**Background**

Builders of automated cells load round blanks into lathes and grinders with a robot or loader arm. Coolant and fine swarf soon spoil an open gripper there, and a burst hose can drop the work. They need a sealed pneumatic parallel gripper with two jaws, complete with fingers for round work.

**Goals**

- Hold round parts of 52 to 58 mm diameter and up to 3 kg by friction, on a band no longer than 25 mm.
- Keep the work at least 10 mm clear of the gripper's body.
- Centre each part on the same line within 0.05 mm, cycle after cycle.
- Travel 10 mm per jaw, with a full stroke in 0.1 s.
- Close with 810 N, both jaws together, at 6 bar.
- If the air fails, keep hold of the work while the arm stands still.
- Run for millions of strokes.

**Constraints**

- Filtered air at 4 to 6.5 bar; the jaws must open fully at 4 bar.
- IP67 with all hoses fitted.
- At most 190 mm long, 185 mm wide with the jaws open, and 55 mm thick, fingers included.
- At most 2.8 kg with fingers.
- Base mount: four M6 on 66 x 38 mm, with 10 mm centring sleeves at two opposite corners. The same pattern must also take M5 screws from the front.
- Side mount: two M6 screws 66 mm apart, with 10 mm sleeves.
- Air through G1/8 hose fittings to ISO 16030, or without hoses through two M5 ports in the base, 46 mm apart and 16 mm off its centre line.
- Users add 4 mm cylindrical magnetic switches to sense open and closed.
- 800 a year. This is a premium product: precision and tightness count before price.

## Design

**What the grip has to do**

x runs from the base to the fingertips, y along the jaws' travel and z through the thickness. Each jaw closes with 405 N. In a 110° V that gives 405/(2 sin 55°) = 247 N at each of four contacts. At a friction of 0.1 they hold 99 N along the work's axis, and 3 kg weighs 29 N. The rest is for acceleration.

The work sits ahead of the body, so the same 405 N also tips each jaw. With the grip centre 68.5 mm from the jaw's axis, that is 27.7 N·m. This moment sizes the guide and every joint out to the carrier.

**1. One wedge moves both jaws**

A cylinder for each jaw would need something else to keep the two in step. A pinion between two racks does that, but its backlash adds to the centring error. I use one piston along x, with a wedge hook that runs in a slanted T slot of each jaw. It pushes and pulls, and its symmetry centres the work.

The ramps lie at 40° to the piston's axis, so 12 mm of piston gives 12 tan 40° = 10.07 mm per jaw. At 30° the piston would need 17 mm, and the spring and body would grow with it. At 45° the stroke is shorter, but with friction the jaw force falls from 0.98 to 0.82 of the piston's.

**2. An oval piston keeps the body thin**

The bore is 48 x 40.8 mm, or 1,601 mm². At 6 bar it pushes with 961 N and pulls with 893 N, because the 12 mm rod takes 113 mm² of that side. At 36 mm across it would pull with 802 N, and the closed jaws would keep about 757 N, 53 N too little. A round piston of equal area needs 45 mm. In the same body that leaves about 0.6 mm under the switch slots, where the oval leaves 2.7 mm.

The price is a body of 54.8 mm. With its anodising and a tolerance of 0.15 mm, that takes all of the 55 mm allowed.

**3. A spring holds when the air fails**

A check valve would hold only as long as every seal stays tight. A coil spring round the rod always closes the jaws. It is 28.5 mm across, with seven active coils of 3.4 mm wire and 12.3 N/mm. It gives 12.3 x 26.8 = 330 N closed and 12.3 x 38.8 = 477 N open.

Two limits stop me from making it stronger:
- At 4 bar the piston pushes with 640 N. That leaves 163 N at full opening, for seal and guide drag that I estimate at 80 N. Even all the rest would add only a sixth to the spring.
- The wire reaches about 920 MPa at full opening, so the spring must be shot-peened.

**4. Toothed guides carry the tipping moment**

Each base jaw has three trapezoidal ribs a side and is 42.5 mm long. Open, 32 mm stays in the guide. The peak is 6 x 27,700/32² = 162 N/mm over six flanks of 3 mm, or 9 MPa; the wedge's thrust adds about 1 MPa. One rib a side would carry three times that.

The jaws are 16MnCr5, case-hardened and ground. They run in greased hard anodising with 0.03 mm on each flank, and only the flanks guide. This play lets a finger tilt by about 0.1 mm at the work, but the grip always takes it up the same way.

**5. Only round shafts leave the body**

A rectangular jaw needs a moulded wiper with corners, and swarf cuts a bellows. So each base jaw carries a 30 mm round end, hard chromed, in a lip seal with wiper. The end caps bear metal to metal, and their gaskets lie in recesses, which fixes the squeeze.

One M6 screw holds each round end. To keep the whole 21 mm joint face in contact it needs about 405 + 6 x 27,700/21 = 8.3 kN. A class 12.9 screw at 14 N·m gives 14/(0.2 x 0.006) = 11.7 kN.

**6. Air runs inside the body**

Port A opens the jaws. Its 3 mm duct runs to the base, where a crescent lets the air behind the piston. Port B closes them through a plugged cross drilling at the head of the spring chamber. A stroke takes 19.2 cm³; in 0.1 s that is 27 m/s in the duct.

Both ducts end in M5 base ports, plugged until needed. Port S vents the guide chamber or takes purge air. There is no wiring. Two magnets in the piston face two slots for the user's switches, and a small stop marks a switch's place.

**7. Carriers and fingers reach the work**

The grip centre lies 136.5 mm from the base. A 12 mm C45 carrier steps from a 40 mm pad to a 20 mm arm. Where the arm becomes narrow it bears 405 x 41.5/(20 x 12²/6) = 35 MPa. At the rear finger screw the countersink leaves a section modulus of about 244 mm³, so there it is 405 x 27.5/244 = 46 MPa. The finger is 42CrMo4 with a hardened V. It is separate, so it can be changed for other work.

**Making 800 a year**

- Housing, extension, caps and piston: milled from 7075 and hard anodised. A casting would still need nearly all these faces machined. The guide teeth are broached and the cylinder bore is polished after anodising.
- Wedge hook: O1 tool steel, turned, milled, hardened and ground.
- Base jaws: milled, case-hardened and ground; the T slot is jig-ground.
- Round jaws: 420 stainless, turned, ground, hard chromed and polished.
- Carriers and fingers: milled and blackened.
- Top cover: laser-cut stainless sheet, painted.
- Spring: coiled, ends ground, shot-peened.
- Switch stop: sawn from aluminium rod, flatted and tapped.
- Service forks: two a gripper, milled from one 10 mm acetal plate so that they are equally thick.
- Gaskets: NBR. The cover's is cut with a steel rule; the narrow cap and joint gaskets are cut by laser.
- Bought: quad ring, two lip seals, three O-rings, two magnets, four centring sleeves, twelve dowels, plugs and screws.

**Assembly and service**

1. Fit the cross drilling's plug, the cap dowels and the rod seal. Slide in the greased base jaws.
2. Set each jaw 16.5 mm out and enter the wedge from the front. The hooks catch both T slots and draw the jaws in.
3. Add the spring and piston from the rear. Press the piston onto the rod's flats with a hollow ram, and drive its screw through the ram.
4. Fit the joint gasket, sleeves and extension, then its four screws.
5. Fit the round jaws, cap gaskets, and caps with their lip seals.
6. Fit the top gasket and cover. Test for leaks, stroke and force.
7. Join each finger to its carrier and bolt the carriers on. Fit the switch stop.

A lip seal is changed by taking off one carrier and one cap. The spring stays loaded with the jaws closed, so the piston must be held by a press before its screw comes out.

**Check against the brief**

- Work of 52 to 58 mm: met. The Vs touch from 47.5 to 64 mm, and an open finger leaves 3.0 mm to a 58 mm part. The fingertips open to only 43 mm, so the work must enter along its own axis, not from the front.
- 3 kg by friction: met by calculation at the rated grip, 99 N against 29 N.
- Band of 25 mm: met, 20 mm.
- Clearance to the body: met, 15 mm from the cover's screw heads to a 58 mm part, where 10 mm is asked.
- Centring within 0.05 mm: to be tested. The rod has 0.04 mm of play in its guide, which lets the wedge and both jaws shift sideways together. If parts stray too far, that fit must be made closer.
- 10 mm per jaw: missed by 0.03 mm. The hook has 0.08 mm of play across its ramp, so the jaw travels 10.07 - 0.08/cos 40° = 9.97 mm. Before release the piston's hub must become 0.2 mm shorter, which adds 0.17 mm. Stroke in 0.1 s: to be tested, with the valve.
- 810 N closing: to be tested, with about 13 N to spare. Closed, 893 + 330 = 1,223 N on the wedge becomes 1,193 N at the jaws. Guide friction should leave 0.72 of the wedge's force there, and 880 to 950 N over the stroke. Less the 80 N of drag in section 3, the closed jaws keep (1,223 - 80) x 0.72 = 823 N, or a little more, as guide friction is in both figures. With more than 98 N of drag they would miss the 810 N, and the body has no thickness left for a wider bore, so the drag must be measured on the first gripper.
- Hold without air: missed for a 3 kg part until a valve is fitted, as the spring has no reserve. On a 52 mm part I estimate 240 N from the spring. At a friction of 0.1 that holds 29 N, just the weight of 3 kg. A heavy part is safer with its axis level and its middle in the grip. A falling part can hurt someone, so a check valve piloted from A must trap the closing air, on the gripper at B or, if the base port is used, in the plate beneath it. A leak test must show how long it keeps a reserve; the valve slows opening and must be bled before service.
- Millions of strokes: to be tested. The spring has the least reserve.
- Opening at 4 bar: to be tested, with about 80 N to spare.
- IP67: to be tested, with hoses on A, B and S.
- Size: met as drawn, 171.5 x 165 x 54.8 mm open against 190 x 185 x 55 mm. Mass: about 2.6 kg against 2.8 kg, but 1.1 kg of it is an estimate for carriers and fingers, so the first gripper must be weighed. The valve must still be counted in both.
- Base mount: met, four M6 on 66 x 38 mm that also let M5 screws through from the front, with 10 mm sleeve seats at two opposite corners. Side mount: met, two M6 screws 66 mm apart, with 10 mm seats. M5 base ports: met, 46 mm apart and 16 mm off the centre line. Switches: they fit the slots, but sensing the magnets through 2.7 mm of wall is to be tested. G1/8 ports: met, 7.7 mm of full thread against the 7.4 mm asked.
- Price: not costed.

With both ports vented the spring shuts the jaws. That is a pinch hazard, and the manual warns of it. It demands that the cell's guard stay locked until the jaws have shut.

For any work between the fingers, two loose acetal forks come with the gripper. The jaws are opened by air, and a fork is slid over each round jaw, between cap and carrier, by a handle that reaches 100 mm past the body. Then both ports are vented and the air supply is locked off, as opening air would free the forks and they could drop out. The forks are 10 mm thick in a gap of 10.5 mm, so each jaw stays 9.5 mm open. Should closing air come on all the same, each fork bears up to (967 + 469) x 0.98/2 = 704 N at 6.5 bar, or some 1 MPa. That is more than a finger gets, as a fork doesn't tip the jaw and guide friction takes little. One fork alone would push the wedge aside, so the manual asks for both. The model that follows has its jaws closed, so the forks aren't in it.

**To finish before release**

The check valve isn't yet in the model that follows, and it holds up release. I must find one that passes a stroke's 19.2 cm³ in 0.1 s, and settle its place. At B it would stand past the 55 mm, which needs the buyer's consent. A plate under the base may take up 18.5 mm of length. The piston's hub must also be made 0.2 mm shorter, as the model still has the old length.

design.py (build123d, millimetres) builds the pieces and their assembly, and ends with product, the parts list, where each made piece names the folder of its shop programs. Its other words: bodies: what moves as one, the first standing still; joins: how the copies of a body hold; joints: a tree, each at 0 in the pose drawn; stops: copies that meet at the end of a range; loops: pins that close a linkage; springs: their two ends; cables: drawn only; order: each copy with the way it comes from, and how far; show: about six seconds of the product at work; along: threaded on before the wire is fixed; part_of: the larger machine; yearly: how many are made in a year; spec: the ratings, loads, sizes and flows of such a product; aside: pushed off its place meanwhile; drives: what moves each axis; tools: tool points with their payload. Part 1 of 2:

FILE: design.py
"""Sealed pneumatic two-jaw parallel gripper, size 100, with a closing spring, carriers and V fingers.

x runs along the piston from the base to the fingertips, y is the jaws' travel, z the body's thickness.
Both jaws share their pieces, turned half round the piston's axis.
"""
from math import atan2, cos, radians, sin, tan

from build123d import *


# ---- Threads and standard parts
PITCH = {2: 0.4, 3: 0.5, 4: 0.7, 5: 0.8, 6: 1.0}
CLEAR = {3: 3.4, 4: 4.5, 5: 5.5, 6: 6.6}  # ISO 273 medium
CAP_HEAD = {3: (5.5, 3, 2.5), 4: (7, 4, 3), 5: (8.5, 5, 4), 6: (10, 6, 5)}  # ISO 4762: across, high, key
SUNK_HEAD_D, SUNK_BELOW = 13.44, 0.3  # ISO 10642 M6, and how far it lies under the face
SLEEVE_D, SLEEVE_BORE, SLEEVE_L = 10, 6.4, 6  # centring sleeve
SLEEVE_SEAT = 3.5  # depth of a bored sleeve seat
DOWEL_L, DOWEL_SEAT = 8, 5  # ISO 2338 m6, and the depth of its two blind holes
DOWEL_PRESS = 0.02  # the hole that keeps a dowel is reamed so much under size; the other is H7
DOWEL_SLOT, DOWEL_SLOT_PLAY = 0.6, 0.02  # the second dowel of a pair lies in a slot, so much longer and wider than it
PLUG_BELOW = 0.3  # how far a plug lies under its face
EDGE, LEAD_IN = 0.5, 0.3  # chamfers on outer edges and shaft ends; in seats and dowel holes
SEAL_RAMP, SEAL_LEAD = 20, 1.5  # angle and length of the cone that leads a shaft into its seal, ISO 3601-2
EASE = 30  # angle of the other slopes that a seal passes
SHAFT_PLAY = 0.04  # comes off every shaft that sits in an H7 bore; this is what is left after coating
ANODISE, CHROME = 0.025, 0.02  # the pieces are drawn bare: half of the hard anodising grows outward, and all of the hard chrome

# ---- Body; stations are measured from the base
THICK, BODY_W = 54.8, 80  # with the anodising and 0.15 of tolerance, 55 at most
TOP = THICK / 2
FOOT_X, JOINT_X, GUIDE_X, JAW_X, FRONT_X = 26, 32, 49, 68, 90
TONGUE_W, TONGUE_PLAY = 54, 0.2
TONGUE_GAP = 0.1  # the extension bears on the feet alone, round its screws; both steps are held to 0.02
TONGUE_X = JOINT_X - TONGUE_GAP
GUIDE_W, FRONT_CHAMFER = 99, 2
SCALLOP_R, SCALLOP_DEPTH = 6, 1.5  # way for a proximity switch along each side of the extension
PLATE_X, PLATE_L, PLATE_W, PLATE_DEPTH = 76.5, 45, 13, 0.3  # recess for the type plate

# ---- Mounting faces: base 66 x 38 for M6 (M5 from the front), side 66 for M6, both with 10 H7 sleeve seats
MOUNT_Y, MOUNT_Z = 33, 19
MOUNTS = [(y, z) for y in (-MOUNT_Y, MOUNT_Y) for z in (-MOUNT_Z, MOUNT_Z)]
MOUNT_CBORE, MOUNT_CBORE_DEPTH = 10.5, 10
MOUNT_HOLE, MOUNT_CORE, MOUNT_THREAD = 5.3, 5.1, 13  # in the housing; in the extension, with its M6
SIDE_X, SIDE_CBORE, SIDE_CBORE_DEPTH = 50, 11, 29.8
SIDE_MOUNTS = [(SIDE_X, -MOUNT_Y), (SIDE_X, MOUNT_Y)]
JOINT_SLEEVES = [MOUNTS[0], MOUNTS[3]]
TIE_Z, TIE_L, TIE_CBORE, TIE_CBORE_DEPTH, TIE_THREAD = 8.5, 30, 7.5, 4.5, 10  # M4 screws of the extension
TIES = [(y, z) for y in (-MOUNT_Y, MOUNT_Y) for z in (-TIE_Z, TIE_Z)]

# ---- Air: A (-y) opens, B (+y) closes, S vents or purges the guide chamber
PORT_D, PORT_PITCH, PORT_CORE = 9.728, 0.907, 8.8  # G1/8, ISO 228
PORT_X, PORT_Y = 41, 24.5
PORT_THREAD, PORT_DEPTH = 10, 12.5  # less the tap's lead, 7.7 of full thread: ISO 16030 asks for 7.4
PORTS = [(PORT_X, -PORT_Y), (PORT_X, PORT_Y)]
PURGE, PURGE_THREAD = (57.5, -20), 6  # M5
PURGE_DEPTH = 22.4
CROSS, CROSS_THREAD = (52, 24), 6.5  # plugged M5 drilling that leads B to the head of the cylinder
CROSS_DEPTH = 29.4
DUCT_D, DUCT_Y, DUCT_Z = 3, 23, 16  # ducts from the ports to the M5 face ports in the base
DUCTS = [(-DUCT_Y, DUCT_Z), (DUCT_Y, DUCT_Z)]
PLUG_L, FACE_PORT_THREAD = 4, 5.5
FEED_D, FEED_W, FEED_REACH = 20, 3, 6  # crescent that opens duct A behind the piston

# ---- C slots for 4 mm magnetic switches, and the stop in one of them
SLOT_Y, SLOT_Z, SLOT_D, SLOT_MOUTH, SLOT_END = 3, TOP - 2.2, 4.1, 3, 69
SLOTS = [(-SLOT_Y, SLOT_Z), (SLOT_Y, SLOT_Z)]
SLOT_EYE_D, SLOT_EYE_DEPTH = 3.6, 4  # each slot ends in a round eye
SLOT_EYES = [(SLOT_END - SLOT_MOUTH / 2, y) for y, _ in SLOTS]
STOP_X, STOP_L, STOP_D, STOP_FLAT, STOP_SCREW_AT = 18, 13, 4, 1.3, 4.5
STOP_SCREW_L, STOP_SCREW_RISE = 3, 0.1  # its flat point stands on the round bottom of the slot

# ---- Cylinder and piston
BORE_L, BORE_W, FLOOR_X, HEAD_X = 48, 40.8, 3.5, 53.5
BORE_LEAD = 2  # length of the piston seal's lead-in, at the angle of the shafts' cones
STROKE = 12
PISTON_L, PISTON_PLAY, PAD_D, PAD_H = 14, 0.15, 24, 1
PAD_VENT_W, PAD_VENT_DEPTH = 4, 0.5  # lets the air under the stop pad
RING_CORD, RING_X, RING_GROOVE_W, RING_GROOVE_DEPTH = 2.62, 4, 3.2, 2.3  # depth from the bore's wall
SPRING_SEAT_D, SPRING_SEAT_X = 29.5, 3
BOSS_D, HUB_D, HUB_X = 19, 18, JOINT_X - STROKE - FLOOR_X  # the piston's hub meets the rod's boss when the jaws are open
MAGNET_D, MAGNET_H, MAGNET_X, MAGNET_SEAT_D, MAGNET_SEAT_DEPTH = 4, 2, 10.5, 4.2, 2.3
SPRING_D, SPRING_WIRE, SPRING_COILS, SPRING_FREE = 28.5, 3.4, 7, 73.8  # 12.3 N/mm: 330 N closed, 477 N open
SPRING_L = HEAD_X - FLOOR_X - SPRING_SEAT_X
ROD_D, ROD_THREAD, PISTON_SCREW_L = 12, 11, 20
ROD_PLAY = SHAFT_PLAY + ANODISE  # in the housing's guide and the piston's socket, both anodised
ROD_FLATS, ROD_FLAT_L, SOCKET_DEPTH = 9, 5.5, 5  # the rod's end centres the piston, and two flats square it to the bore
SOCKET_RELIEF_D, SOCKET_RELIEF_AT = 2, (3.6, 4.1)  # drilled reliefs for the corners of the flats
ROD_RELIEF_D, ROD_GUIDE_X = 13, 43  # behind its guide the rod runs free in the boss
ROD_CORD, ROD_GROOVE_X, ROD_GROOVE_D, ROD_GROOVE_W = 2, 46, 15.4, 2.5
JOINT_SEAT_W, JOINT_SEAT_R, JOINT_SEAT_DEPTH = 2.1, 4.5, 1.1
JOINT_GASKET_T, JOINT_GASKET_PLAY, JOINT_GASKET_BACK, JOINT_GASKET_HOLE = 1.5, 0.1, 0.3, 3.6  # squeezed by 0.3; back from the bore

# ---- Wedge hook
RAMP = 40  # from the piston's axis
SLOPE = tan(radians(RAMP))
JAW_STROKE = STROKE * SLOPE
WEDGE_X, WEDGE_H, WEDGE_W, WEDGE_NOSE, WEDGE_D = 56, 18.5, 14, 9, 42
HOOK_T, HOOK_GROOVE, HOOK_NECK, LIP_GAP = 4.5, 5, 7, 8.4  # the jaw's lips clear the radii of the neck
HOOK_R, APEX_R = 0.5, 1  # inside corners of the hardened hook and slot; where the two grooves meet
RAMP_PLAY, HOOK_PLAY = 0.04, 0.2  # on the ground ramps; on the faces that carry nothing
ROD_L = WEDGE_X - (FLOOR_X + HUB_X - SOCKET_DEPTH)
HOOK_CATCH = 16.5  # how far each jaw stands out when the hooks enter its T slot
WELL_L, WELL_W, WELL_R, WELL_X = 45, 16, 4.5, 55.5  # room for the wedge under the jaws

# ---- Multi-tooth guide and base jaws
CORE_W, RIB_H, RIB_ROOT, RIB_PITCH, RIB_R, FLANK = 18, 3.75, 4, 6.5, 1, 15
RIBS = (-RIB_PITCH, 0, RIB_PITCH)
JAW_H, JAW_IN, JAW_OUT = 21, 1, 43.5
FLANK_FIT, GUIDE_PLAY = 0.03, 0.25  # on the ground flanks, which alone guide, after anodising; on all other faces
FLANK_PLAY = FLANK_FIT + ANODISE / 2 / cos(radians(FLANK))
CHANNEL_W = CORE_W + 2 * GUIDE_PLAY
JAW_SLEEVE_SEAT, JAW_THREAD, JAW_DOWEL, JAW_DOWEL_D = 2.7, 15, (7.5, 6), 3

# ---- Round jaw extensions
ROUND_D, ROUND_L, ROUND_ROOM_D = 30, 20, 31
ROUND_PLAY = SHAFT_PLAY + 2 * CHROME
ROUND_CBORE, ROUND_CBORE_DEPTH, ROUND_SCREW_L, ROUND_THREAD = 11, 8, 25, 10
ROUND_CORD, ROUND_SEAT_D, ROUND_SEAT_DEPTH = 1.5, 13.7, 1.2
ROUND_DOWEL, DOWEL_D = (-6.5, -6.5), 4  # clocks the carrier

# ---- End caps and top cover
CAP_T, CAP_CHAMFER, CAP_CBORE, CAP_CBORE_DEPTH = 10.5, 1.2, 6, 4
CAP_Y, CAP_SCREW_X, CAP_SCREW_Z = GUIDE_W / 2, 14.5, 21
CAP_SCREWS = [(x, z) for x in (-CAP_SCREW_X, CAP_SCREW_X) for z in (-CAP_SCREW_Z, CAP_SCREW_Z)]
CAP_SCREW_L, CAP_THREAD = 12, 6.5
CAP_DOWELS, CAP_DOWEL_D = [(0, -CAP_SCREW_Z), (0, CAP_SCREW_Z)], 3  # they centre the lip seal on its jaw
CAP_SEAT_D, CAP_SEAT_DEPTH = 36.5, 0.8  # the gasket lies in the housing, and the cap bears on metal round it
CAP_GASKET_D, CAP_GASKET_BORE, CAP_GASKET_T = 36.2, 32, 1
CAP_BORE, LIP_D, LIP_W, LIP_Y = 31, 36, 4.5, 4.8  # groove for a 30 x 36 x 4.5 lip seal
GASKET_T, GASKET_GAP = 0.5, 0.4  # under the top cover
COVER_W, COVER_T, COVER_PLAY, COVER_PITCH, COVER_ROW = 42, 2, 0.3, 22, 15.5
COVER_L, COVER_SEAT_X = GUIDE_W - 2 * COVER_PLAY, FRONT_X - COVER_T - GASKET_GAP
COVER_SCREWS = [(k * COVER_PITCH, z) for k in range(-2, 3) for z in (-COVER_ROW, COVER_ROW)]
COVER_SCREW_L, COVER_THREAD = 8, 6.8
WINDOW_L = 80  # a bridge at each end of it gives the cover's and the caps' gaskets a closed land
GASKET_HOLE = 4.2

# ---- Carriers
CARRIER_Y, CARRIER_T, CARRIER_PAD, CARRIER_FILLET = 60.5, 12, 40, 7
CARRIER_PCD, CARRIER_CBORE, CARRIER_CBORE_DEPTH = 22.5, 10, 5.5  # four M5
CARRIER_SCREWS = [(CARRIER_PCD / 2 * u, CARRIER_PCD / 2 * v) for u, v in ((1, 0), (0, 1), (-1, 0), (0, -1))]
CARRIER_EDGE = 0.3  # breaks the mouths of the counterbores
CARRIER_SCREW_L, PILOT_DEPTH = 12, JAW_OUT + ROUND_L - CARRIER_Y

# ---- V fingers, for round work of 48 to 64 across
FINGER_X, FINGER_BACK, FINGER_T, FINGER_L, FINGER_REACH = 124, 45, 20, 70, 49
FINGER_HOLE, FINGER_HOLE_AT, FINGER_SCREW_PITCH = 20, 17, 30
V_ANGLE, V_MOUTH, V_DEPTH, V_FILLET, V_EDGE_R = 110, 50, 13.5, 6, 1.5
TIP_W, TIP_FILLET, THROAT_FILLET = 10.5, 1, 8
V_X = FINGER_X + (FINGER_L - FINGER_BACK) / 2
FINGER_SCREWS = (-FINGER_SCREW_PITCH / 2, FINGER_SCREW_PITCH / 2)
FINGER_SCREW_L, FINGER_THREAD, FINGER_DOWELS = 25, 15, (-6, 6)

DOWN = (Align.CENTER, Align.CENTER, Align.MAX)
UP = (Align.CENTER, Align.CENTER, Align.MIN)


# ---- Features that several pieces share
def across(x):
    """The plane at a station; its sketch coordinates are y and z."""
    return Plane.YZ.offset(x)


def sideways(y):
    """The plane at y, facing -y; its sketch coordinates are x and z."""
    return Plane.XZ.offset(-y)


def on_x(x, spots, way=1):
    return [Plane((x, y, z), z_dir=(way, 0, 0)).location for y, z in spots]


def on_y(y, spots, way=1):
    return [Plane((x, y, z), z_dir=(0, way, 0)).location for x, z in spots]


def on_z(z, spots, way=1):
    return [Plane((x, y, z), z_dir=(0, 0, way)).location for x, y in spots]


def hole(d, depth, lead=0):
    """A hole at each current location, with a lead-in chamfer if it takes a sleeve, pin or shaft."""
    Cylinder(d / 2, depth, align=DOWN, mode=Mode.SUBTRACT)
    if lead:
        Cone(d / 2, d / 2 + lead, lead, align=DOWN, mode=Mode.SUBTRACT)


def drill_point(d, depth, mode=Mode.SUBTRACT):
    """The cone that a 140 degree drill leaves under a hole of that depth."""
    with Locations((0, 0, -depth)):
        Cone(0, d / 2, d / 2 * tan(radians(20)), align=DOWN, mode=mode)


def eased_mouth(d, lead):
    """A lead-in for a seal at each current location: the hole d widens by lead on each side."""
    Cone(d / 2, d / 2 + lead, lead / tan(radians(EASE)), align=DOWN, mode=Mode.SUBTRACT)


def seal_shaft(d, length):
    """A shaft under each current location, whose upper end is a cone that opens the seal."""
    Cone(d / 2, d / 2 - SEAL_LEAD * tan(radians(SEAL_RAMP)), SEAL_LEAD, align=DOWN)
    with Locations((0, 0, -SEAL_LEAD)):
        Cylinder(d / 2, length - SEAL_LEAD, align=DOWN)


def core_depth(m, thread):
    """A blind thread is drilled three pitches deeper."""
    return thread + 3 * PITCH[m]


def tapped(m, thread):
    hole(m, thread)
    hole(m - PITCH[m], core_depth(m, thread))


def countersunk(depth):
    """The hole for an ISO 10642 M6 screw."""
    hole(CLEAR[6], depth, SUNK_HEAD_D / 2 + SUNK_BELOW - CLEAR[6] / 2)


def oval(grow=0):
    """The cylinder's section, grown all round."""
    with BuildSketch() as section:
        SlotOverall(BORE_L + 2 * grow, BORE_W + 2 * grow)
    return section.sketch


def joint_seat(grow=0):
    """Corners (y, z, radius) of the joint gasket's seat: it follows the bore below, and takes in both ducts above."""
    y, z, r = BORE_L / 2 + JOINT_SEAT_W + grow, BORE_W / 2 + JOINT_SEAT_W + grow, JOINT_SEAT_R + grow
    return [(-y, -z, z), (y, -z, z), (y, z, r), (-y, z, r)]


def switch_slots(start, end):
    """Both C slots: a drilled bore, opened to the port face by a mouth with a round end."""
    with BuildPart() as slots:
        with Locations(on_x(start, SLOTS, -1)):
            Cylinder(SLOT_D / 2, end - start - SLOT_MOUTH, align=DOWN)
            drill_point(SLOT_D, end - start - SLOT_MOUTH, Mode.ADD)
        with BuildSketch(Plane.XY.offset(SLOT_Z)):
            with Locations([((start - SLOT_MOUTH + end) / 2, y) for y, _ in SLOTS]):
                SlotOverall(end - start + SLOT_MOUTH, SLOT_MOUTH)
        extrude(amount=TOP - SLOT_Z)
    return slots.part


def rib_half_width(z, play=0):
    return RIB_ROOT / 2 - (z - CORE_W / 2) * tan(radians(FLANK)) - play


def guide_section(half, core, flank):
    """Corners (x from the jaw's axis, z, radius) of a core with three ribs a side; flank: half a rib, from root to crest."""
    rib = [(-x, z, r) for x, z, r in flank] + flank[::-1]
    side = [(-half, core, 0), *[(at + x, z, r) for at in RIBS for x, z, r in rib], (half, core, 0)]
    return [(x, -z, r) for x, z, r in side] + side[::-1]


def ramp_y(x, under=0):
    """The y of the +y ramp at a station, jaws closed; under: of a parallel face so far inside it."""
    return WEDGE_NOSE + (WEDGE_X + WEDGE_H - x) * SLOPE - under / cos(radians(RAMP))


def hook_groove(past):
    """Corners (x from the wedge's rear face, y, radius) of the roof-shaped groove, run so far past both faces."""
    lip = HOOK_T + HOOK_GROOVE
    side = [(x, ramp_y(WEDGE_X + x, under), 0) for x, under in ((WEDGE_H + past, HOOK_T), (-past, HOOK_T), (-past, lip))]
    return side + [(ramp_y(WEDGE_X, lip) / SLOPE, 0, APEX_R)] + [(x, -y, r) for x, y, r in side[::-1]]


def t_slot():
    """Corners (depth under the ramp, z, radius): room for the hook's head, the gap between the lips, room for the wedge's middle."""
    head, gap, pull, lip = WEDGE_W / 2 + HOOK_PLAY, LIP_GAP / 2, HOOK_T + RAMP_PLAY, HOOK_T + HOOK_GROOVE - HOOK_PLAY
    side = [(-RAMP_PLAY, head, HOOK_R), (pull, head, HOOK_R), (pull, gap, 0), (lip, gap, 0), (lip, head, HOOK_R), (JAW_H, head, 0)]
    return [(u, -z, r) for u, z, r in side] + side[::-1]


def cap_outline():
    """Corners (x from the jaw's axis, z) of the guide section's end."""
    rear, front, c = GUIDE_X - JAW_X, FRONT_X - JAW_X, FRONT_CHAMFER
    return [(rear, -TOP), (front - c, -TOP), (front, c - TOP), (front, TOP - c), (front - c, TOP), (rear, TOP)]


def cover_sketch(screw_hole):
    """The top cover's face, notched for the screws of the base mount."""
    with BuildSketch() as face:
        Rectangle(COVER_L, COVER_W)
        with Locations(MOUNTS):
            Circle(MOUNT_CBORE / 2, mode=Mode.SUBTRACT)
        with Locations(COVER_SCREWS):
            Circle(screw_hole / 2, mode=Mode.SUBTRACT)
    return face.sketch


def carrier_outline():
    """Corners (x, z, radius) of the carrier, anticlockwise."""
    pad, arm, tip = CARRIER_PAD / 2, FINGER_T / 2, FINGER_X + FINGER_BACK / 2 - JAW_X
    side = [(-pad, pad - EDGE, 0), (EDGE - pad, pad, 0), (pad - EDGE, pad, 0), (pad, pad - EDGE, 0),
            (pad, arm, CARRIER_FILLET), (tip - EDGE, arm, 0), (tip, arm - EDGE, 0)]
    return [(x, -z, r) for x, z, r in side] + side[::-1]


def finger_outline():
    """Corners (x, y, radius) of the finger, anticlockwise from the rear of its back; the V opens toward -y."""
    rear, back, v = -FINGER_BACK / 2, FINGER_BACK / 2, V_X - FINGER_X
    tip, face, rise = rear + FINGER_L, -FINGER_REACH, 1 / tan(radians(V_ANGLE / 2))
    root = V_MOUTH / 2 - V_DEPTH / rise
    return [(rear, 0, 0), (rear, face, TIP_FILLET), (v - V_MOUTH / 2, face, V_FILLET), (v - root, face + V_DEPTH, V_FILLET),
            (v + root, face + V_DEPTH, V_FILLET), (v + V_MOUTH / 2, face, V_FILLET), (tip, face, TIP_FILLET),
            (tip, face + TIP_W, TIP_FILLET), (back, face + TIP_W + (tip - back) * rise, THROAT_FILLET), (back, 0, 0)]


def rounded_polygon(corners):
    with BuildSketch() as face:
        Polygon(*[(x, y) for x, y, _ in corners], align=None)
        for x, y, r in corners:
            if r:
                fillet(face.vertices().sort_by_distance((x, y, 0))[0], r)
    return face.sketch


JAW_CORE, JAW_TIP = CORE_W / 2, CORE_W / 2 + RIB_H
JAW_SECTION = guide_section(JAW_H / 2, JAW_CORE, [(rib_half_width(z, FLANK_PLAY), z, r) for z, r in ((JAW_CORE, RIB_R), (JAW_TIP, 0))])
# the housing's teeth are chamfered to clear the radii at the ribs' roots
CHANNEL = guide_section(JAW_H / 2 + GUIDE_PLAY, CHANNEL_W / 2, [
    (rib_half_width(CHANNEL_W / 2) + EDGE, CHANNEL_W / 2, 0), *[(rib_half_width(z), z, 0) for z in (CHANNEL_W / 2 + EDGE, JAW_TIP + GUIDE_PLAY)]])
ROUND_ROOM_DEPTH = GUIDE_W / 2 - JAW_OUT + EDGE
ROD_RELIEF_DEPTH = ROD_GUIDE_X - JOINT_X - (ROD_RELIEF_D - ROD_D) / 2 / tan(radians(EASE))
SOCKET_RELIEFS = [(u * SOCKET_RELIEF_AT[0], v * SOCKET_RELIEF_AT[1]) for u in (-1, 1) for v in (-1, 1)]
FEED_WAY = atan2(DUCT_Z, DUCT_Y - (BORE_L - BORE_W) / 2)
FEED_R = BORE_W / 2 + FEED_REACH - FEED_D / 2
FEED_AT = (-(BORE_L - BORE_W) / 2 - FEED_R * cos(FEED_WAY), FEED_R * sin(FEED_WAY))


# ---- Made pieces
def make_housing():
    """Origin: the piston's axis in the base plane."""
    with BuildPart() as housing:
        with BuildSketch():
            with Locations((FOOT_X, 0)):
                Rectangle(GUIDE_X - FOOT_X, BODY_W, align=(Align.MIN, Align.CENTER))
                Rectangle(JOINT_X - FOOT_X, TONGUE_W, align=(Align.MIN, Align.CENTER), mode=Mode.SUBTRACT)
            with Locations((GUIDE_X, 0)):
                Rectangle(FRONT_X - GUIDE_X, GUIDE_W, align=(Align.MIN, Align.CENTER))
        extrude(amount=TOP, both=True)
        chamfer(housing.edges().filter_by(Axis.Y).group_by(Axis.X)[-1], FRONT_CHAMFER)

        # seat of the top cover
        with BuildSketch(across(COVER_SEAT_X)):
            Rectangle(GUIDE_W, COVER_W + 2 * COVER_PLAY)
        extrude(amount=FRONT_X - COVER_SEAT_X, mode=Mode.SUBTRACT)
        with Locations(on_x(COVER_SEAT_X, COVER_SCREWS)):
            tapped(4, COVER_THREAD)

        # toothed guide, its window, the wedge's well and room for the round jaw ends
        with BuildSketch(Plane.XZ):
            with Locations((JAW_X, 0)):
                add(rounded_polygon(CHANNEL))
        extrude(amount=GUIDE_W / 2, both=True, mode=Mode.SUBTRACT)
        with BuildSketch(across(JAW_X)):
            SlotOverall(WINDOW_L, CHANNEL_W)
        extrude(amount=FRONT_X - JAW_X, mode=Mode.SUBTRACT)
        with BuildSketch(across(WELL_X)):
            RectangleRounded(WELL_L, WELL_W, WELL_R)
        extrude(amount=JAW_X - WELL_X, mode=Mode.SUBTRACT)
        for way in (-1, 1):
            with Locations(on_y(way * CAP_Y, [(JAW_X, 0)], way)):
                hole(ROUND_ROOM_D, ROUND_ROOM_DEPTH)
                hole(CAP_SEAT_D, CAP_SEAT_DEPTH)
            with Locations(on_y(way * CAP_Y, [(JAW_X + x, z) for x, z in CAP_SCREWS], way)):
                tapped(3, CAP_THREAD)
            with Locations(on_y(way * CAP_Y, [(JAW_X + x, z) for x, z in CAP_DOWELS], way)):
                hole(CAP_DOWEL_D - DOWEL_PRESS, DOWEL_SEAT, LEAD_IN)

        # oval bore round the rod's boss, gasket seat and rod seal groove
        with BuildSketch(across(JOINT_X)):
            add(oval())
        extrude(amount=HEAD_X - JOINT_X, mode=Mode.SUBTRACT)
        with BuildSketch(across(JOINT_X)):
            add(rounded_polygon(joint_seat()))
        extrude(amount=JOINT_SEAT_DEPTH, mode=Mode.SUBTRACT)
        with Locations(on_x(JOINT_X, [(0, 0)], -1)):
            Cylinder(BOSS_D / 2, HEAD_X - JOINT_X, align=DOWN)
            hole(ROD_RELIEF_D, ROD_RELIEF_DEPTH)
            eased_mouth(ROD_RELIEF_D, LEAD_IN)
        with Locations(on_x(JOINT_X + ROD_RELIEF_DEPTH, [(0, 0)], -1)):
            eased_mouth(ROD_D, (ROD_RELIEF_D - ROD_D) / 2)
        with Locations(on_x(WELL_X, [(0, 0)])):
            hole(ROD_D, WELL_X - JOINT_X, EDGE)
        with Locations(on_x(ROD_GROOVE_X, [(0, 0)], -1)):
            hole(ROD_GROOVE_D, ROD_GROOVE_W)

        # mounting holes and the joint to the extension
        with Locations(on_x(FRONT_X, MOUNTS)):
            hole(MOUNT_CBORE, MOUNT_CBORE_DEPTH)
            hole(MOUNT_HOLE, FRONT_X - FOOT_X)
        with Locations(on_z(TOP, SIDE_MOUNTS)):
            hole(SIDE_CBORE, SIDE_CBORE_DEPTH)
            hole(CLEAR[6], THICK)
        with Locations(on_z(-TOP, SIDE_MOUNTS, -1) + on_x(FOOT_X, JOINT_SLEEVES, -1)):
            hole(SLEEVE_D, SLEEVE_SEAT, LEAD_IN)
        with Locations(on_x(FOOT_X, TIES, -1)):
            tapped(4, TIE_THREAD)

        # ports and ducts
        with Locations(on_z(TOP, PORTS)):
            hole(PORT_D, PORT_THREAD, LEAD_IN)
            hole(PORT_CORE, PORT_DEPTH)
        for spot, thread, depth in ((PURGE, PURGE_THREAD, PURGE_DEPTH), (CROSS, CROSS_THREAD, CROSS_DEPTH)):
            with Locations(on_z(TOP, [spot])):
                tapped(5, thread)
                hole(5, thread, LEAD_IN)
                hole(DUCT_D, depth)
                drill_point(DUCT_D, depth)
        for spot, end in zip(DUCTS, (PORT_X, CROSS[0])):
            with Locations(on_x(JOINT_X, [spot], -1)):
                hole(DUCT_D, end - JOINT_X)

        # switch slots and the type plate's recess
        add(switch_slots(JOINT_X, SLOT_END), mode=Mode.SUBTRACT)
        with Locations(on_z(TOP, SLOT_EYES)):
            hole(SLOT_EYE_D, SLOT_EYE_DEPTH)
        with BuildSketch(Plane.XY.offset(TOP)):
            with Locations((PLATE_X, 0)):
                SlotOverall(PLATE_L, PLATE_W, rotation=90)
        extrude(amount=-PLATE_DEPTH, mode=Mode.SUBTRACT)
    return housing.part


def make_extension():
    """The spring extension, in which the piston runs. Origin: the middle of the base."""
    with BuildPart() as extension:
        with BuildSketch():
            Rectangle(FOOT_X, BODY_W, align=(Align.MIN, Align.CENTER))
            Rectangle(TONGUE_X, TONGUE_W - 2 * TONGUE_PLAY, align=(Align.MIN, Align.CENTER))
        extrude(amount=TOP, both=True)
        with BuildSketch(across(0)):
            with Locations([(way * (BODY_W / 2 + SCALLOP_R - SCALLOP_DEPTH), 0) for way in (-1, 1)]):
                Circle(SCALLOP_R)
        extrude(amount=FOOT_X, mode=Mode.SUBTRACT)

        # oval bore with the piston seal's lead-in, and the feed from duct A
        with BuildSketch(across(FLOOR_X)):
            add(oval())
        extrude(amount=TONGUE_X - FLOOR_X, mode=Mode.SUBTRACT)
        tongue = extension.faces().sort_by(Axis.X)[-1]
        chamfer(tongue.inner_wires()[0].edges(), BORE_LEAD * tan(radians(SEAL_RAMP)), BORE_LEAD, reference=tongue)
        with Locations(on_x(FLOOR_X, [FEED_AT], -1)):
            hole(FEED_D, FEED_W)

        # ducts, face ports, base mount and the joint to the housing
        with Locations(on_x(0, DUCTS, -1)):
            hole(DUCT_D, TONGUE_X)
            tapped(5, FACE_PORT_THREAD)
        with Locations(on_x(0, MOUNTS, -1)):
            hole(6, MOUNT_THREAD)
            hole(MOUNT_CORE, FOOT_X)
        with Locations(on_x(0, JOINT_SLEEVES, -1) + on_x(FOOT_X, JOINT_SLEEVES)):
            hole(SLEEVE_D, SLEEVE_SEAT, LEAD_IN)
        with Locations(on_x(0, TIES, -1)):
            hole(TIE_CBORE, TIE_CBORE_DEPTH)
            hole(CLEAR[4], FOOT_X)
        add(switch_slots(0, JOINT_X + SLOT_MOUTH), mode=Mode.SUBTRACT)
    return extension.part


def make_piston():
    """Origin: the middle of the stop pad."""
    with BuildPart() as piston:
        with BuildSketch(across(PAD_H)):
            add(oval(-PISTON_PLAY))
        extrude(amount=PISTON_L - PAD_H)
        chamfer(piston.edges().group_by(Axis.X)[0], EDGE)
        with Locations(on_x(0, [(0, 0)], -1)):
            Cylinder(PAD_D / 2, PAD_H, align=DOWN)
        with BuildSketch(across(0)):
            Rectangle(BORE_L, PAD_VENT_W)
        extrude(amount=PAD_VENT_DEPTH, mode=Mode.SUBTRACT)
        with BuildSketch(across(RING_X)):
            add(oval())
            add(oval(-RING_GROOVE_DEPTH), mode=Mode.SUBTRACT)
        extrude(amount=RING_GROOVE_W, mode=Mode.SUBTRACT)
        with Locations(on_x(PISTON_L, [(0, 0)])):
            hole(SPRING_SEAT_D, PISTON_L - SPRING_SEAT_X, LEAD_IN)
        with Locations(on_x(HUB_X, [(0, 0)])):
            Cylinder(HUB_D / 2, HUB_X - SPRING_SEAT_X, align=DOWN)
        # socket for the rod's flatted end
        with BuildSketch(across(HUB_X)):
            Circle(ROD_D / 2)
            Rectangle(ROD_D + 1, ROD_FLATS, mode=Mode.INTERSECT)
        extrude(amount=-SOCKET_DEPTH, mode=Mode.SUBTRACT)
        chamfer(piston.faces().sort_by(Axis.X)[-1].edges(), LEAD_IN)
        with Locations(on_x(HUB_X, SOCKET_RELIEFS)):
            hole(SOCKET_RELIEF_D, SOCKET_DEPTH)
        with Locations(on_x(0, [(0, 0)], -1)):
            countersunk(HUB_X)
        with Locations(on_z(BORE_W / 2 - PISTON_PLAY, [(MAGNET_X, y) for y, _ in SLOTS])):
            hole(MAGNET_SEAT_D, MAGNET_SEAT_DEPTH)
    return piston.part


def make_wedge():
    """Wedge hook with its rod. Origin: where the rod leaves the head."""
    with BuildPart() as groove:
        with BuildSketch(Plane.XY.offset(HOOK_NECK / 2)):
            add(rounded_polygon(hook_groove(2)))
        extrude(amount=WEDGE_W / 2)
        fillet(groove.faces().sort_by(Axis.Z)[0].edges(), HOOK_R)

    with BuildPart() as wedge:
        with BuildSketch():
            foot = ramp_y(WEDGE_X)
            Polygon((0, -foot), (WEDGE_H, -WEDGE_NOSE), (WEDGE_H, WEDGE_NOSE), (0, foot), align=None)
        extrude(amount=WEDGE_W / 2, both=True)
        with Locations(on_x(WEDGE_H, [(0, 0)])):
            Cylinder(WEDGE_D / 2, WEDGE_H, align=DOWN, mode=Mode.INTERSECT)

        # a roof-shaped groove in each side leaves a T head on each ramp
        for turn in (0, 180):
            add(groove.part, rotation=(turn, 0, 0), mode=Mode.SUBTRACT)
        levels = wedge.edges().group_by(Axis.Z)
        square = (levels[0] + levels[-1]).filter_by(GeomType.LINE)
        chamfer(levels[0] + levels[-1] - square.filter_by(Axis.X) - square.filter_by(Axis.Y), EDGE)

        with Locations(on_x(-ROD_L, [(0, 0)], -1)):
            seal_shaft(ROD_D - ROD_PLAY, ROD_L)
        fillet(wedge.edges(Select.LAST).filter_by(GeomType.CIRCLE).sort_by(Axis.X)[-1], HOOK_R)

        # the flats run out on a slope, over which the rod seal rides
        flat, foot = (ROD_FLATS - ROD_PLAY) / 2, ROD_FLAT_L - ROD_L
        with BuildSketch(Plane.XZ):
            Polygon((-ROD_L, flat), (foot, flat), (foot + (ROD_D - flat) / tan(radians(EASE)), ROD_D), (-ROD_L, ROD_D), align=None)
            mirror(about=Plane.XZ)
        extrude(amount=ROD_D, both=True, mode=Mode.SUBTRACT)
        with Locations(on_x(-ROD_L, [(0, 0)], -1)):
            tapped(6, ROD_THREAD)
    return wedge.part


def make_base_jaw():
    """Origin: the jaw's axis at the gripper's middle, jaws closed."""
    with BuildPart() as jaw:
        with BuildSketch(sideways(JAW_OUT)):
            add(rounded_polygon(JAW_SECTION))
        extrude(amount=JAW_OUT - JAW_IN)
        chamfer(jaw.faces().sort_by(Axis.Y)[0].edges(), EDGE)  # leads the ribs into the guide

        # the T slot runs along the ramp
        s, c = sin(radians(RAMP)), cos(radians(RAMP))
        with BuildSketch(Plane((0, ramp_y(JAW_X), 0), x_dir=(-s, -c, 0), z_dir=(-c, s, 0))):
            add(rounded_polygon(t_slot()))
        extrude(amount=JAW_H, both=True, mode=Mode.SUBTRACT)

        with Locations(on_y(JAW_OUT, [(0, 0)])):
            tapped(6, JAW_THREAD)
            hole(SLEEVE_D, JAW_SLEEVE_SEAT, LEAD_IN)
        with Locations(on_y(JAW_OUT, [JAW_DOWEL])):
            hole(JAW_DOWEL_D, DOWEL_SEAT, LEAD_IN)
    return jaw.part


def make_round():
    """The round jaw extension, on whose hard chrome the lip seal runs. Origin: the base jaw's end."""
    with BuildPart() as stub:
        with Locations(on_y(ROUND_L, [(0, 0)])):
            seal_shaft(ROUND_D - ROUND_PLAY, ROUND_L)
        chamfer(stub.faces().sort_by(Axis.Y)[0].edges(), EDGE)
        with Locations(on_y(ROUND_L, [(0, 0)])):
            hole(ROUND_CBORE, ROUND_CBORE_DEPTH)
            hole(CLEAR[6], ROUND_L)
        with Locations(on_y(ROUND_L, CARRIER_SCREWS)):
            tapped(5, ROUND_THREAD)
        with Locations(on_y(ROUND_L, [ROUND_DOWEL])):
            hole(DOWEL_D - DOWEL_PRESS, DOWEL_SEAT, LEAD_IN)
        with Locations(on_y(0, [(0, 0)], -1)):
            hole(ROUND_SEAT_D, ROUND_SEAT_DEPTH)
        with Locations(on_y(ROUND_SEAT_DEPTH, [(0, 0)], -1)):
            hole(SLEEVE_D, SLEEVE_SEAT - ROUND_SEAT_DEPTH, LEAD_IN)
        with Locations(on_y(0, [JAW_DOWEL], -1)):
            hole(JAW_DOWEL_D - DOWEL_PRESS, DOWEL_SEAT, LEAD_IN)
    return stub.part


def make_end_cap():
    """Origin: the jaw's axis on the gasket face."""
    with BuildPart() as cap:
        with BuildSketch(sideways(CAP_T)):
            Polygon(*cap_outline(), align=None)
        extrude(amount=CAP_T)
        chamfer(cap.faces().sort_by(Axis.Y)[-1].edges(), CAP_CHAMFER)
        with Locations(on_y(CAP_T, CAP_SCREWS)):
            hole(CAP_CBORE, CAP_CBORE_DEPTH)
            hole(CLEAR[3], CAP_T)
        # bore and lip seal groove; a hole for one dowel, and a slot toward it for the other
        with Locations(on_y(CAP_T, [(0, 0)])):
            hole(CAP_BORE, CAP_T, LEAD_IN)
        with Locations(on_y(0, [(0, 0)], -1)):
            eased_mouth(CAP_BORE, EDGE)
        with Locations(on_y(LIP_Y, [(0, 0)], -1)):
            hole(LIP_D, LIP_W)
        with Locations(on_y(0, CAP_DOWELS[:1], -1)):
            hole(CAP_DOWEL_D, DOWEL_SEAT, LEAD_IN)
        with BuildSketch(sideways(0)):
            with Locations(CAP_DOWELS[1]):
                SlotOverall(CAP_DOWEL_D + DOWEL_SLOT, CAP_DOWEL_D + DOWEL_SLOT_PLAY, rotation=90)
        extrude(amount=-DOWEL_SEAT, mode=Mode.SUBTRACT)
        chamfer(cap.edges(Select.LAST).group_by(Axis.Y)[0], LEAD_IN)
    return cap.part


def make_cover():
    with BuildPart() as cover:
        extrude(cover_sketch(CLEAR[4]), amount=COVER_T)
    return cover.part


def make_cover_gasket():
    """Drawn at its free thickness."""
    with BuildPart() as gasket:
        with BuildSketch():
            add(cover_sketch(GASKET_HOLE))
            RectangleRounded(WINDOW_L, CHANNEL_W, CORE_W / 2, mode=Mode.SUBTRACT)
        extrude(amount=GASKET_T)
    return gasket.part


def make_cap_gasket():
    """Drawn at its free thickness."""
    with BuildPart() as gasket:
        with BuildSketch():
            Circle(CAP_GASKET_D / 2)
            Circle(CAP_GASKET_BORE / 2, mode=Mode.SUBTRACT)
        extrude(amount=CAP_GASKET_T)
    return gasket.part


def make_joint_gasket():
    """Seals the cylinder and both ducts between housing and extension; drawn at its free thickness."""
    with BuildPart() as gasket:
        with BuildSketch():
            add(rounded_polygon(joint_seat(-JOINT_GASKET_PLAY)))
            add(oval(JOINT_GASKET_BACK), mode=Mode.SUBTRACT)
            with Locations(DUCTS):
                Circle(JOINT_GASKET_HOLE / 2, mode=Mode.SUBTRACT)
        extrude(amount=JOINT_GASKET_T)
    return gasket.part


def make_carrier():
    """Origin: the jaw's axis on the inner face."""
    with BuildPart() as carrier:
        with BuildSketch(sideways(CARRIER_T)):
            add(rounded_polygon(carrier_outline()))
        extrude(amount=CARRIER_T)
        faces = carrier.faces().sort_by(Axis.Y)
        chamfer(faces[0].edges() + faces[-1].edges(), EDGE)
        with Locations(on_y(CARRIER_T, CARRIER_SCREWS)):
            hole(CARRIER_CBORE, CARRIER_CBORE_DEPTH, CARRIER_EDGE)
            hole(CLEAR[5], CARRIER_T)
        with Locations(on_y(CARRIER_T, [(FINGER_X - JAW_X + x, 0) for x in FINGER_SCREWS])):
            countersunk(CARRIER_T)
        # pilot and dowel hole for the round jaw end; a hole and a slot toward it for the finger's dowels
        fixing, clocking = [(FINGER_X - JAW_X + x, 0) for x in FINGER_DOWELS]
        with Locations(on_y(0, [(0, 0)], -1)):
            hole(ROUND_D, PILOT_DEPTH, LEAD_IN)
        with Locations(on_y(PILOT_DEPTH, [ROUND_DOWEL], -1) + on_y(0, [fixing], -1)):
            hole(DOWEL_D, DOWEL_SEAT, LEAD_IN)
        with BuildSketch(sideways(0)):
            with Locations(clocking):
                SlotOverall(DOWEL_D + DOWEL_SLOT, DOWEL_D + DOWEL_SLOT_PLAY)
        extrude(amount=-DOWEL_SEAT, mode=Mode.SUBTRACT)
        chamfer(carrier.edges(Select.LAST).group_by(Axis.Y)[0], LEAD_IN)
    return carrier.part


def make_finger():
    """Origin: the middle of the face that lies on the carrier."""
    with BuildPart() as finger:
        extrude(rounded_polygon(finger_outline()), amount=FINGER_T / 2, both=True)
        with Locations((0, -FINGER_HOLE_AT)):
            Hole(FINGER_HOLE / 2)
        faces = finger.faces().sort_by(Axis.Z)
        chamfer(faces[0].edges() + faces[-1].edges(), EDGE)

        # a rounded edge along the V spares the work
        with BuildLine(mode=Mode.PRIVATE) as v:
            corners = [(x, y) for x, y, _ in finger_outline()[1:7]]
            FilletPolyline(*corners, radius=V_FILLET)
        x, y = corners[0]
        for way in (-1, 1):
            with BuildSketch(across(x)):
                with Locations((y, way * FINGER_T / 2)):
                    Rectangle(2 * V_EDGE_R, 2 * V_EDGE_R)
                with Locations((y + V_EDGE_R, way * (FINGER_T / 2 - V_EDGE_R))):
                    Circle(V_EDGE_R, mode=Mode.SUBTRACT)
            sweep(path=v.wire(), mode=Mode.SUBTRACT)

        # threads and dowel holes
        with Locations(on_y(0, [(x, 0) for x in FINGER_SCREWS])):
            tapped(6, FINGER_THREAD)
        with Locations(on_y(0, [(x, 0) for x in FINGER_DOWELS])):
            hole(DOWEL_D - DOWEL_PRESS, DOWEL_SEAT, LEAD_IN)
    return finger.part


def make_switch_stop():
    """Marks a switch's place in its slot; the set screw lifts it against the slot's lips. Origin: its rear end."""
    with BuildPart() as stop:
        with Locations(on_x(0, [(0, 0)], -1)):
            Cylinder(STOP_D / 2, STOP_L, align=DOWN)
        split(bisect_by=Plane.XY.offset(STOP_FLAT), keep=Keep.BOTTOM)
        with Locations((STOP_SCREW_AT, 0, STOP_FLAT)):
            hole(2, STOP_D)
    return stop.part


def make_spring():
    """The closing spring, at its length with the jaws closed."""
    with BuildPart() as spring:
        Cylinder(SPRING_D / 2, SPRING_L, align=UP)
        Hole(SPRING_D / 2 - SPRING_WIRE)
    return spring.part


# ---- Bought pieces
def key_socket(z, key, depth):
    with BuildSketch(Plane.XY.offset(z)) as hexagon:
        RegularPolygon(key / 2, 6, major_radius=False)
    extrude(hexagon.sketch, amount=-depth, mode=Mode.SUBTRACT)


def shank(m, length):
    """A screw's shank, down from z = 0, with its pointed end."""
    point = min(0.12 * m, 0.6)
    Cylinder(m / 2, length - point, align=DOWN)
    with Locations((0, 0, -length)):
        Cone(m / 2 - point, m / 2, point, align=UP)


def make_cap_screw(m, length):
    head, high, key = CAP_HEAD[m]
    with BuildPart() as screw:
        Cylinder(head / 2, high, align=UP)
        chamfer(screw.faces().sort_by(Axis.Z)[-1].edges(), high / 10)
        shank(m, length)
        key_socket(high, key, 0.55 * high)
    return screw.part


def make_button_screw(m=4, length=COVER_SCREW_L, head=7.6, high=2.2, key=2.5):
    with BuildPart() as screw:
        with BuildSketch(Plane.XZ):
            with BuildLine():
                Polyline((0.75 * key, high), (0, high), (0, 0), (head / 2, 0), (head / 2, 0.15 * high))
                RadiusArc((head / 2, 0.15 * high), (0.75 * key, high), -head / 2)
            make_face()
        revolve()
        shank(m, length)
        key_socket(high, key, 0.6 * high)
    return screw.part


def make_sunk_screw(length, m=6, key=4):
    with BuildPart() as screw:
        Cone(m / 2, SUNK_HEAD_D / 2, (SUNK_HEAD_D - m) / 2, align=DOWN)
        shank(m, length)
        key_socket(0, key, 2.5)
    return screw.part


def make_set_screw(m, length, key):
    with BuildPart() as screw:
        shank(m, length)
        key_socket(0, key, 0.4 * length)
    return screw.part


def make_dowel(d):
    with BuildPart() as dowel:
        Cylinder(d / 2, DOWEL_L, align=UP)
        chamfer(dowel.edges().filter_by(GeomType.CIRCLE), d / 10)
    return dowel.part


def make_sleeve():
    with BuildPart() as sleeve:
        Cylinder(SLEEVE_D / 2, SLEEVE_L, align=UP)
        chamfer(sleeve.edges().filter_by(GeomType.CIRCLE), LEAD_IN)
        Hole(SLEEVE_BORE / 2)
    return sleeve.part


def make_magnet():
    with BuildPart() as magnet:
        Cylinder(MAGNET_D / 2, MAGNET_H, align=UP)
        chamfer(magnet.edges().filter_by(GeomType.CIRCLE), 0.15)
    return magnet.part


def make_o_ring(bore, cord):
    with BuildPart() as ring:
        Torus((bore + cord) / 2, cord / 2)
    return ring.part


def make_quad_ring():
    """A round quad ring as it lies in the oval groove, unsqueezed."""
    half = RING_CORD / 2
    with BuildPart() as ring:
        with BuildSketch(Plane.XZ):
            with Locations((BORE_L / 2 - RING_GROOVE_DEPTH + half, 0)):
                lobe = [(0.7, 0), (1, 0.5), (1, 0.8), (0.8, 1), (0.5, 1)]
                turns = ((1, 0), (0, 1), (-1, 0), (0, -1))
                Polygon(*[(half * (u * c - v * s), half * (u * s + v * c)) for c, s in turns for u, v in lobe], align=None)
        sweep(path=oval(half - RING_GROOVE_DEPTH).wire())
    return ring.part


def make_lip_seal():
    """Rod seal and wiper in one ring, unsqueezed; the wiper lip is at +z."""
    inner, outer, bite = ROUND_D / 2, LIP_D / 2, 0.3
    with BuildPart() as seal:
        with BuildSketch(Plane.XZ):
            Polygon((inner - bite, 0.9), (inner + 0.6, 0.1), ((inner + outer) / 2, 2.2), (outer - 0.6, 0.1),
                    (outer + bite, 0.9), (outer, 2.8), (outer, LIP_W), (inner + 0.5, LIP_W), (inner - bite, LIP_W - 0.3),
                    (inner + 0.5, 2.8), align=None)
        revolve()
    return seal.part


if __name__ == "__main__":
    body = Location((0, 0, TOP))
    sides = [body * Location((0, 0, 0), (turn, 0, 0)) for turn in (180, 0)]  # the near jaw, the far jaw
    jaws = [side * Location((JAW_X, 0, 0)) for side in sides]
    centre = [(0, 0)]

    def both(places):
        """Places that are given from the far jaw's axis, on both jaws."""
        return [jaw * place for jaw in jaws for place in places]

    def fixed(places):
        return [body * place for place in places]

    housing, extension, piston, wedge = make_housing(), make_extension(), make_piston(), make_wedge()
    base_jaw, round_jaw, end_cap, carrier, finger = make_base_jaw(), make_round(), make_end_cap(), make_carrier(), make_finger()
    cover, cover_gasket, cap_gasket, joint_gasket = make_cover(), make_cover_gasket(), make_cap_gasket(), make_joint_gasket()
    switch_stop, spring, quad_ring, lip_seal = make_switch_stop(), make_spring(), make_quad_ring(), make_lip_seal()
    rod_seal, round_seal, sleeve, magnet = make_o_ring(ROD_D, ROD_CORD), make_o_ring(SLEEVE_D, ROUND_CORD), make_sleeve(), make_magnet()
    dowel, jaw_dowel, cap_dowel = make_dowel(DOWEL_D), make_dowel(JAW_DOWEL_D), make_dowel(CAP_DOWEL_D)
    tie_screw, cap_screw = make_cap_screw(4, TIE_L), make_cap_screw(3, CAP_SCREW_L)
    round_screw, carrier_screw = make_cap_screw(6, ROUND_SCREW_L), make_cap_screw(5, CARRIER_SCREW_L)
    piston_screw, finger_screw, cover_screw = make_sunk_screw(PISTON_SCREW_L), make_sunk_screw(FINGER_SCREW_L), make_button_screw()
    plug, stop_screw = make_set_screw(5, PLUG_L, 2.5), make_set_screw(2, STOP_SCREW_L, 0.9)

    squeeze = (GASKET_T - GASKET_GAP) / 2
    round_end, carrier_out, finger_at = JAW_OUT + ROUND_L, CARRIER_Y + CARRIER_T, FINGER_X - JAW_X
    magnet_z = BORE_W / 2 - PISTON_PLAY - MAGNET_SEAT_DEPTH
    plugs = on_z(TOP - PLUG_BELOW, [CROSS]) + on_x(PLUG_BELOW, DUCTS, -1)
    sleeves = fixed(on_x(FOOT_X - SLEEVE_L / 2, JOINT_SLEEVES)) + both(on_y(JAW_OUT - JAW_SLEEVE_SEAT, centre))
    dowels = on_y(round_end - DOWEL_L / 2, [ROUND_DOWEL]) + on_y(CARRIER_Y - DOWEL_L / 2, [(finger_at + x, 0) for x in FINGER_DOWELS])

    assembly = Compound(children=[
        body * housing,  # Housing-1
        body * extension,  # Extension-1
        body * across((TONGUE_X + JOINT_X + JOINT_SEAT_DEPTH - JOINT_GASKET_T) / 2).location * joint_gasket,  # Joint gasket-1
        *[place * sleeve for place in sleeves],  # Centring sleeve
        *[place * tie_screw for place in fixed(on_x(TIE_CBORE_DEPTH, TIES, -1))],  # Extension screw
        *[place * plug for place in fixed(plugs)],  # Plug
        body * across(ROD_GROOVE_X + ROD_GROOVE_W / 2).location * rod_seal,  # Rod seal-1
        body * Location((FLOOR_X, 0, 0)) * piston,  # Piston-1
        body * across(FLOOR_X + RING_X + RING_GROOVE_W / 2).location * quad_ring,  # Piston seal-1
        *[place * magnet for place in fixed(on_z(magnet_z, [(FLOOR_X + MAGNET_X, y) for y, _ in SLOTS]))],  # Magnet
        body * on_x(FLOOR_X + SUNK_BELOW, centre, -1)[0] * piston_screw,  # Piston screw-1
        body * across(FLOOR_X + SPRING_SEAT_X).location * spring,  # Spring-1
        body * Location((WEDGE_X, 0, 0)) * wedge,  # Wedge hook-1
        *[jaw * base_jaw for jaw in jaws],  # Base jaw
        *[place * jaw_dowel for place in both(on_y(JAW_OUT - DOWEL_L / 2, [JAW_DOWEL]))],  # Jaw dowel
        *[place * round_seal for place in both(on_y(JAW_OUT + ROUND_SEAT_DEPTH / 2, centre))],  # Jaw O-ring
        *[jaw * Location((0, JAW_OUT, 0)) * round_jaw for jaw in jaws],  # Round jaw
        *[place * round_screw for place in both(on_y(round_end - ROUND_CBORE_DEPTH, centre))],  # Jaw screw
        *[place * cap_dowel for place in both(on_y(CAP_Y - DOWEL_L / 2, CAP_DOWELS))],  # Cap dowel
        *[place * cap_gasket for place in both(on_y(CAP_Y - (CAP_SEAT_DEPTH + CAP_GASKET_T) / 2, centre))],  # Cap gasket
        *[jaw * Location((0, CAP_Y, 0)) * end_cap for jaw in jaws],  # End cap
        *[place * lip_seal for place in both(on_y(CAP_Y + LIP_Y, centre))],  # Lip seal
        *[place * cap_screw for place in both(on_y(CAP_Y + CAP_T - CAP_CBORE_DEPTH, CAP_SCREWS))],  # Cap screw
        body * across(COVER_SEAT_X - squeeze).location * cover_gasket,  # Cover gasket-1
        body * across(FRONT_X - COVER_T).location * cover,  # Top cover-1
        *[place * cover_screw for place in fixed(on_x(FRONT_X, COVER_SCREWS))],  # Cover screw
        *[place * dowel for place in both(dowels)],  # Dowel
        *[jaw * Location((0, CARRIER_Y, 0)) * carrier for jaw in jaws],  # Carrier
        *[place * carrier_screw for place in both(on_y(carrier_out - CARRIER_CBORE_DEPTH, CARRIER_SCREWS))],  # Carrier screw
        *[jaw * Location((finger_at, CARRIER_Y, 0)) * finger for jaw in jaws],  # Finger
        *[place * finger_screw for place in both(on_y(carrier_out - SUNK_BELOW, [(finger_at + x, 0) for x in FINGER_SCREWS]))],  # Finger screw
        body * Location((STOP_X, -SLOT_Y, SLOT_Z + (SLOT_D - STOP_D) / 2)) * switch_stop,  # Switch stop-1
        body * Location((STOP_X + STOP_SCREW_AT, -SLOT_Y, SLOT_Z - SLOT_D / 2 + STOP_SCREW_RISE + STOP_SCREW_L)) * stop_screw,  # Stop screw-1
    ])


def copies(name, *numbers):
    return [f"{name}-{n}" for n in numbers]


def jaw_copies(n):
    """All that moves with jaw n: 1 is the near one, 2 the far one."""
    def share(name, count):
        return copies(name, *range((n - 1) * count + 1, n * count + 1))
    singles = ["Base jaw", "Jaw dowel", "Jaw O-ring", "Round jaw", "Jaw screw", "Carrier", "Finger"]
    return ([f"{name}-{n}" for name in singles] + copies("Centring sleeve", n + 2) + share("Dowel", 3)
            + share("Carrier screw", 4) + share("Finger screw", 2))


def jaw_steps(n):
    """The round jaw, with its dowels pressed in aside, and the end cap of side n go on from outside."""
    def put(names, travel, way=1):
        return {"put": names, "from": [0, way * (2 * n - 3), 0], "travel": travel}
    return [
        {"group": f"round {n}", "steps": [
            {"put": [f"Round jaw-{n}"]},
            put([f"Dowel-{3 * n - 2}"], 15),
            put([f"Jaw dowel-{n}", f"Centring sleeve-{n + 2}"], 15, -1),
            put([f"Jaw O-ring-{n}"], 15, -1)]},
        put([f"@round {n}"], 25),
        # 14 N m, with sealant under its head
        put([f"Jaw screw-{n}"], 40),
        put([f"Cap gasket-{n}"], 25),
        # the seal is folded and snaps into its groove from the cap's inner face, over the lead-in there
        {"group": f"cap {n}", "steps": [{"put": [f"End cap-{n}"]}, put([f"Lip seal-{n}"], 20, -1)]},
        # the round jaw's cone opens the seal's lips, and the cap then finds its dowels
        put([f"@cap {n}"], 25),
        put(copies("Cap screw", *range(4 * n - 3, 4 * n + 1)), 25),
    ]


def tooling_steps(n):
    """Finger and carrier of side n are joined aside and go onto the round jaw."""
    def put(names, travel):
        return {"put": names, "from": [0, 2 * n - 3, 0], "travel": travel}
    return [
        {"group": f"tooling {n}", "steps": [
            {"put": [f"Finger-{n}"]},
            put(copies("Dowel", 3 * n - 1, 3 * n), 15),
            put([f"Carrier-{n}"], 20),
            put(copies("Finger screw", 2 * n - 1, 2 * n), 35)]},
        put([f"@tooling {n}"], 20),
        put(copies("Carrier screw", *range(4 * n - 3, 4 * n + 1)), 25),
    ]


ALUMINIUM, RUBBER, OLIVE = "aluminium 7075-T6", "rubber NBR", "#85834c anodised aluminium"
REAR, FRONT, ABOVE = [-1, 0, 0], [1, 0, 0], [0, 0, 1]
PUSH, GRIP = 960, 810  # newtons at 6 bar: the piston's push, and the closing force of both jaws with the spring
AIR_WAY = 2  # the clear bore that a stroke of 0.1 s needs
RAMP_X = JAW_X + 4  # a station at which wedge and jaws overlap through the whole stroke

product = {
    "name": "Sealed pneumatic two-jaw parallel gripper with V fingers",
    "yearly": 800,
    "pieces": {
        "Housing": {"folder": "housing", "material": ALUMINIUM, "finish": "#a6a468 anodised aluminium"},
        "Extension": {"folder": "extension", "material": ALUMINIUM, "finish": OLIVE},
        "End cap": {"folder": "end_cap", "material": ALUMINIUM, "finish": OLIVE},
        "Piston": {"folder": "piston", "material": ALUMINIUM, "finish": "anodised aluminium"},
        "Wedge hook": {"folder": "wedge_hook", "material": "tool steel O1", "finish": "steel"},
        "Base jaw": {"folder": "base_jaw", "material": "case-hardening steel 16MnCr5", "finish": "steel"},
        "Round jaw": {"folder": "round_jaw", "material": "stainless steel 420", "finish": "chrome"},
        "Top cover": {"folder": "top_cover", "material": "stainless steel 304", "finish": "black paint"},
        "Carrier": {"folder": "carrier", "material": "steel C45", "finish": "#5e5856 blackened steel"},
        "Finger": {"folder": "finger", "material": "alloy steel 42CrMo4", "finish": "#52565a blackened steel"},
        "Cover gasket": {"folder": "cover_gasket", "material": RUBBER, "finish": "black rubber"},
        "Cap gasket": {"folder": "cap_gasket", "material": RUBBER, "finish": "black rubber"},
        "Joint gasket": {"folder": "joint_gasket", "material": RUBBER, "finish": "black rubber"},
        "Switch stop": {"folder": "switch_stop", "material": "aluminium 6061-T6", "finish": "#1e1e1c anodised aluminium"},
        "Spring": {"folder": "spring", "material": "spring steel", "finish": "steel"},
        "Piston seal": {"bought": "quad ring 39.34 x 2.62 NBR 70", "material": RUBBER, "finish": "black rubber"},
        "Lip seal": {"bought": f"rod lip seal with wiper {ROUND_D} x {LIP_D} x {LIP_W} NBR", "material": RUBBER, "finish": "black rubber"},
        "Rod seal": {"bought": f"ORING {ROD_D}x{ROD_CORD}", "material": RUBBER},
        "Jaw O-ring": {"bought": f"ORING {SLEEVE_D}x{ROUND_CORD}", "material": RUBBER},
        "Magnet": {"bought": f"MAGNET {MAGNET_D}x{MAGNET_H}"},
        "Centring sleeve": {"bought": f"centring sleeve {SLEEVE_D} h6 x {SLEEVE_L}, hardened", "material": "steel", "finish": "steel"},
        "Dowel": {"bought": f"ISO2338 {DOWEL_D}x{DOWEL_L}"},
        "Jaw dowel": {"bought": f"ISO2338 {JAW_DOWEL_D}x{DOWEL_L}"},
        "Cap dowel": {"bought": f"ISO2338 {CAP_DOWEL_D}x{DOWEL_L}"},
        "Extension screw": {"bought": f"ISO4762 M4x{TIE_L}", "finish": "stainless steel"},
        "Cap screw": {"bought": f"ISO4762 M3x{CAP_SCREW_L}", "finish": "stainless steel"},
        "Cover screw": {"bought": f"ISO7380 M4x{COVER_SCREW_L}", "finish": "stainless steel"},
        "Piston screw": {"bought": f"ISO10642 M6x{PISTON_SCREW_L}"},
        "Jaw screw": {"bought": f"ISO4762 M6x{ROUND_SCREW_L}", "finish": "zinc steel"},  # class 12.9, zinc flake
        "Carrier screw": {"bought": f"ISO4762 M5x{CARRIER_SCREW_L}", "finish": "zinc steel"},
        "Finger screw": {"bought": f"ISO10642 M6x{FINGER_SCREW_L}", "finish": "#b5a672 zinc steel"},
        "Plug": {"bought": f"ISO4026 M5x{PLUG_L}", "finish": "stainless steel"},
        "Stop screw": {"bought": f"ISO4026 M2x{STOP_SCREW_L}", "finish": "stainless steel"},
    },
    "bodies": {
        "frame": ["Housing-1", "Extension-1"],
        "piston": ["Piston-1", "Piston seal-1", "Magnet-1", "Magnet-2", "Piston screw-1", "Wedge hook-1"],
        "near jaw": jaw_copies(1),
        "far jaw": jaw_copies(2),
    },
    # Every screw but the switch stop's is set with medium thread locker, and the plugs with thread sealant.
    "joins": [
        *[[f"Magnet-{n}", "Piston-1", "glue"] for n in (1, 2)],
        *[[dowel, f"Round jaw-{n}", "press"] for n in (1, 2) for dowel in (f"Jaw dowel-{n}", f"Dowel-{3 * n - 2}")],
        *[[f"Dowel-{3 * n - k}", f"Finger-{n}", "press"] for n in (1, 2) for k in (0, 1)],
        *[[dowel, "Housing-1", "press"] for dowel in copies("Cap dowel", 1, 2, 3, 4)],
    ],
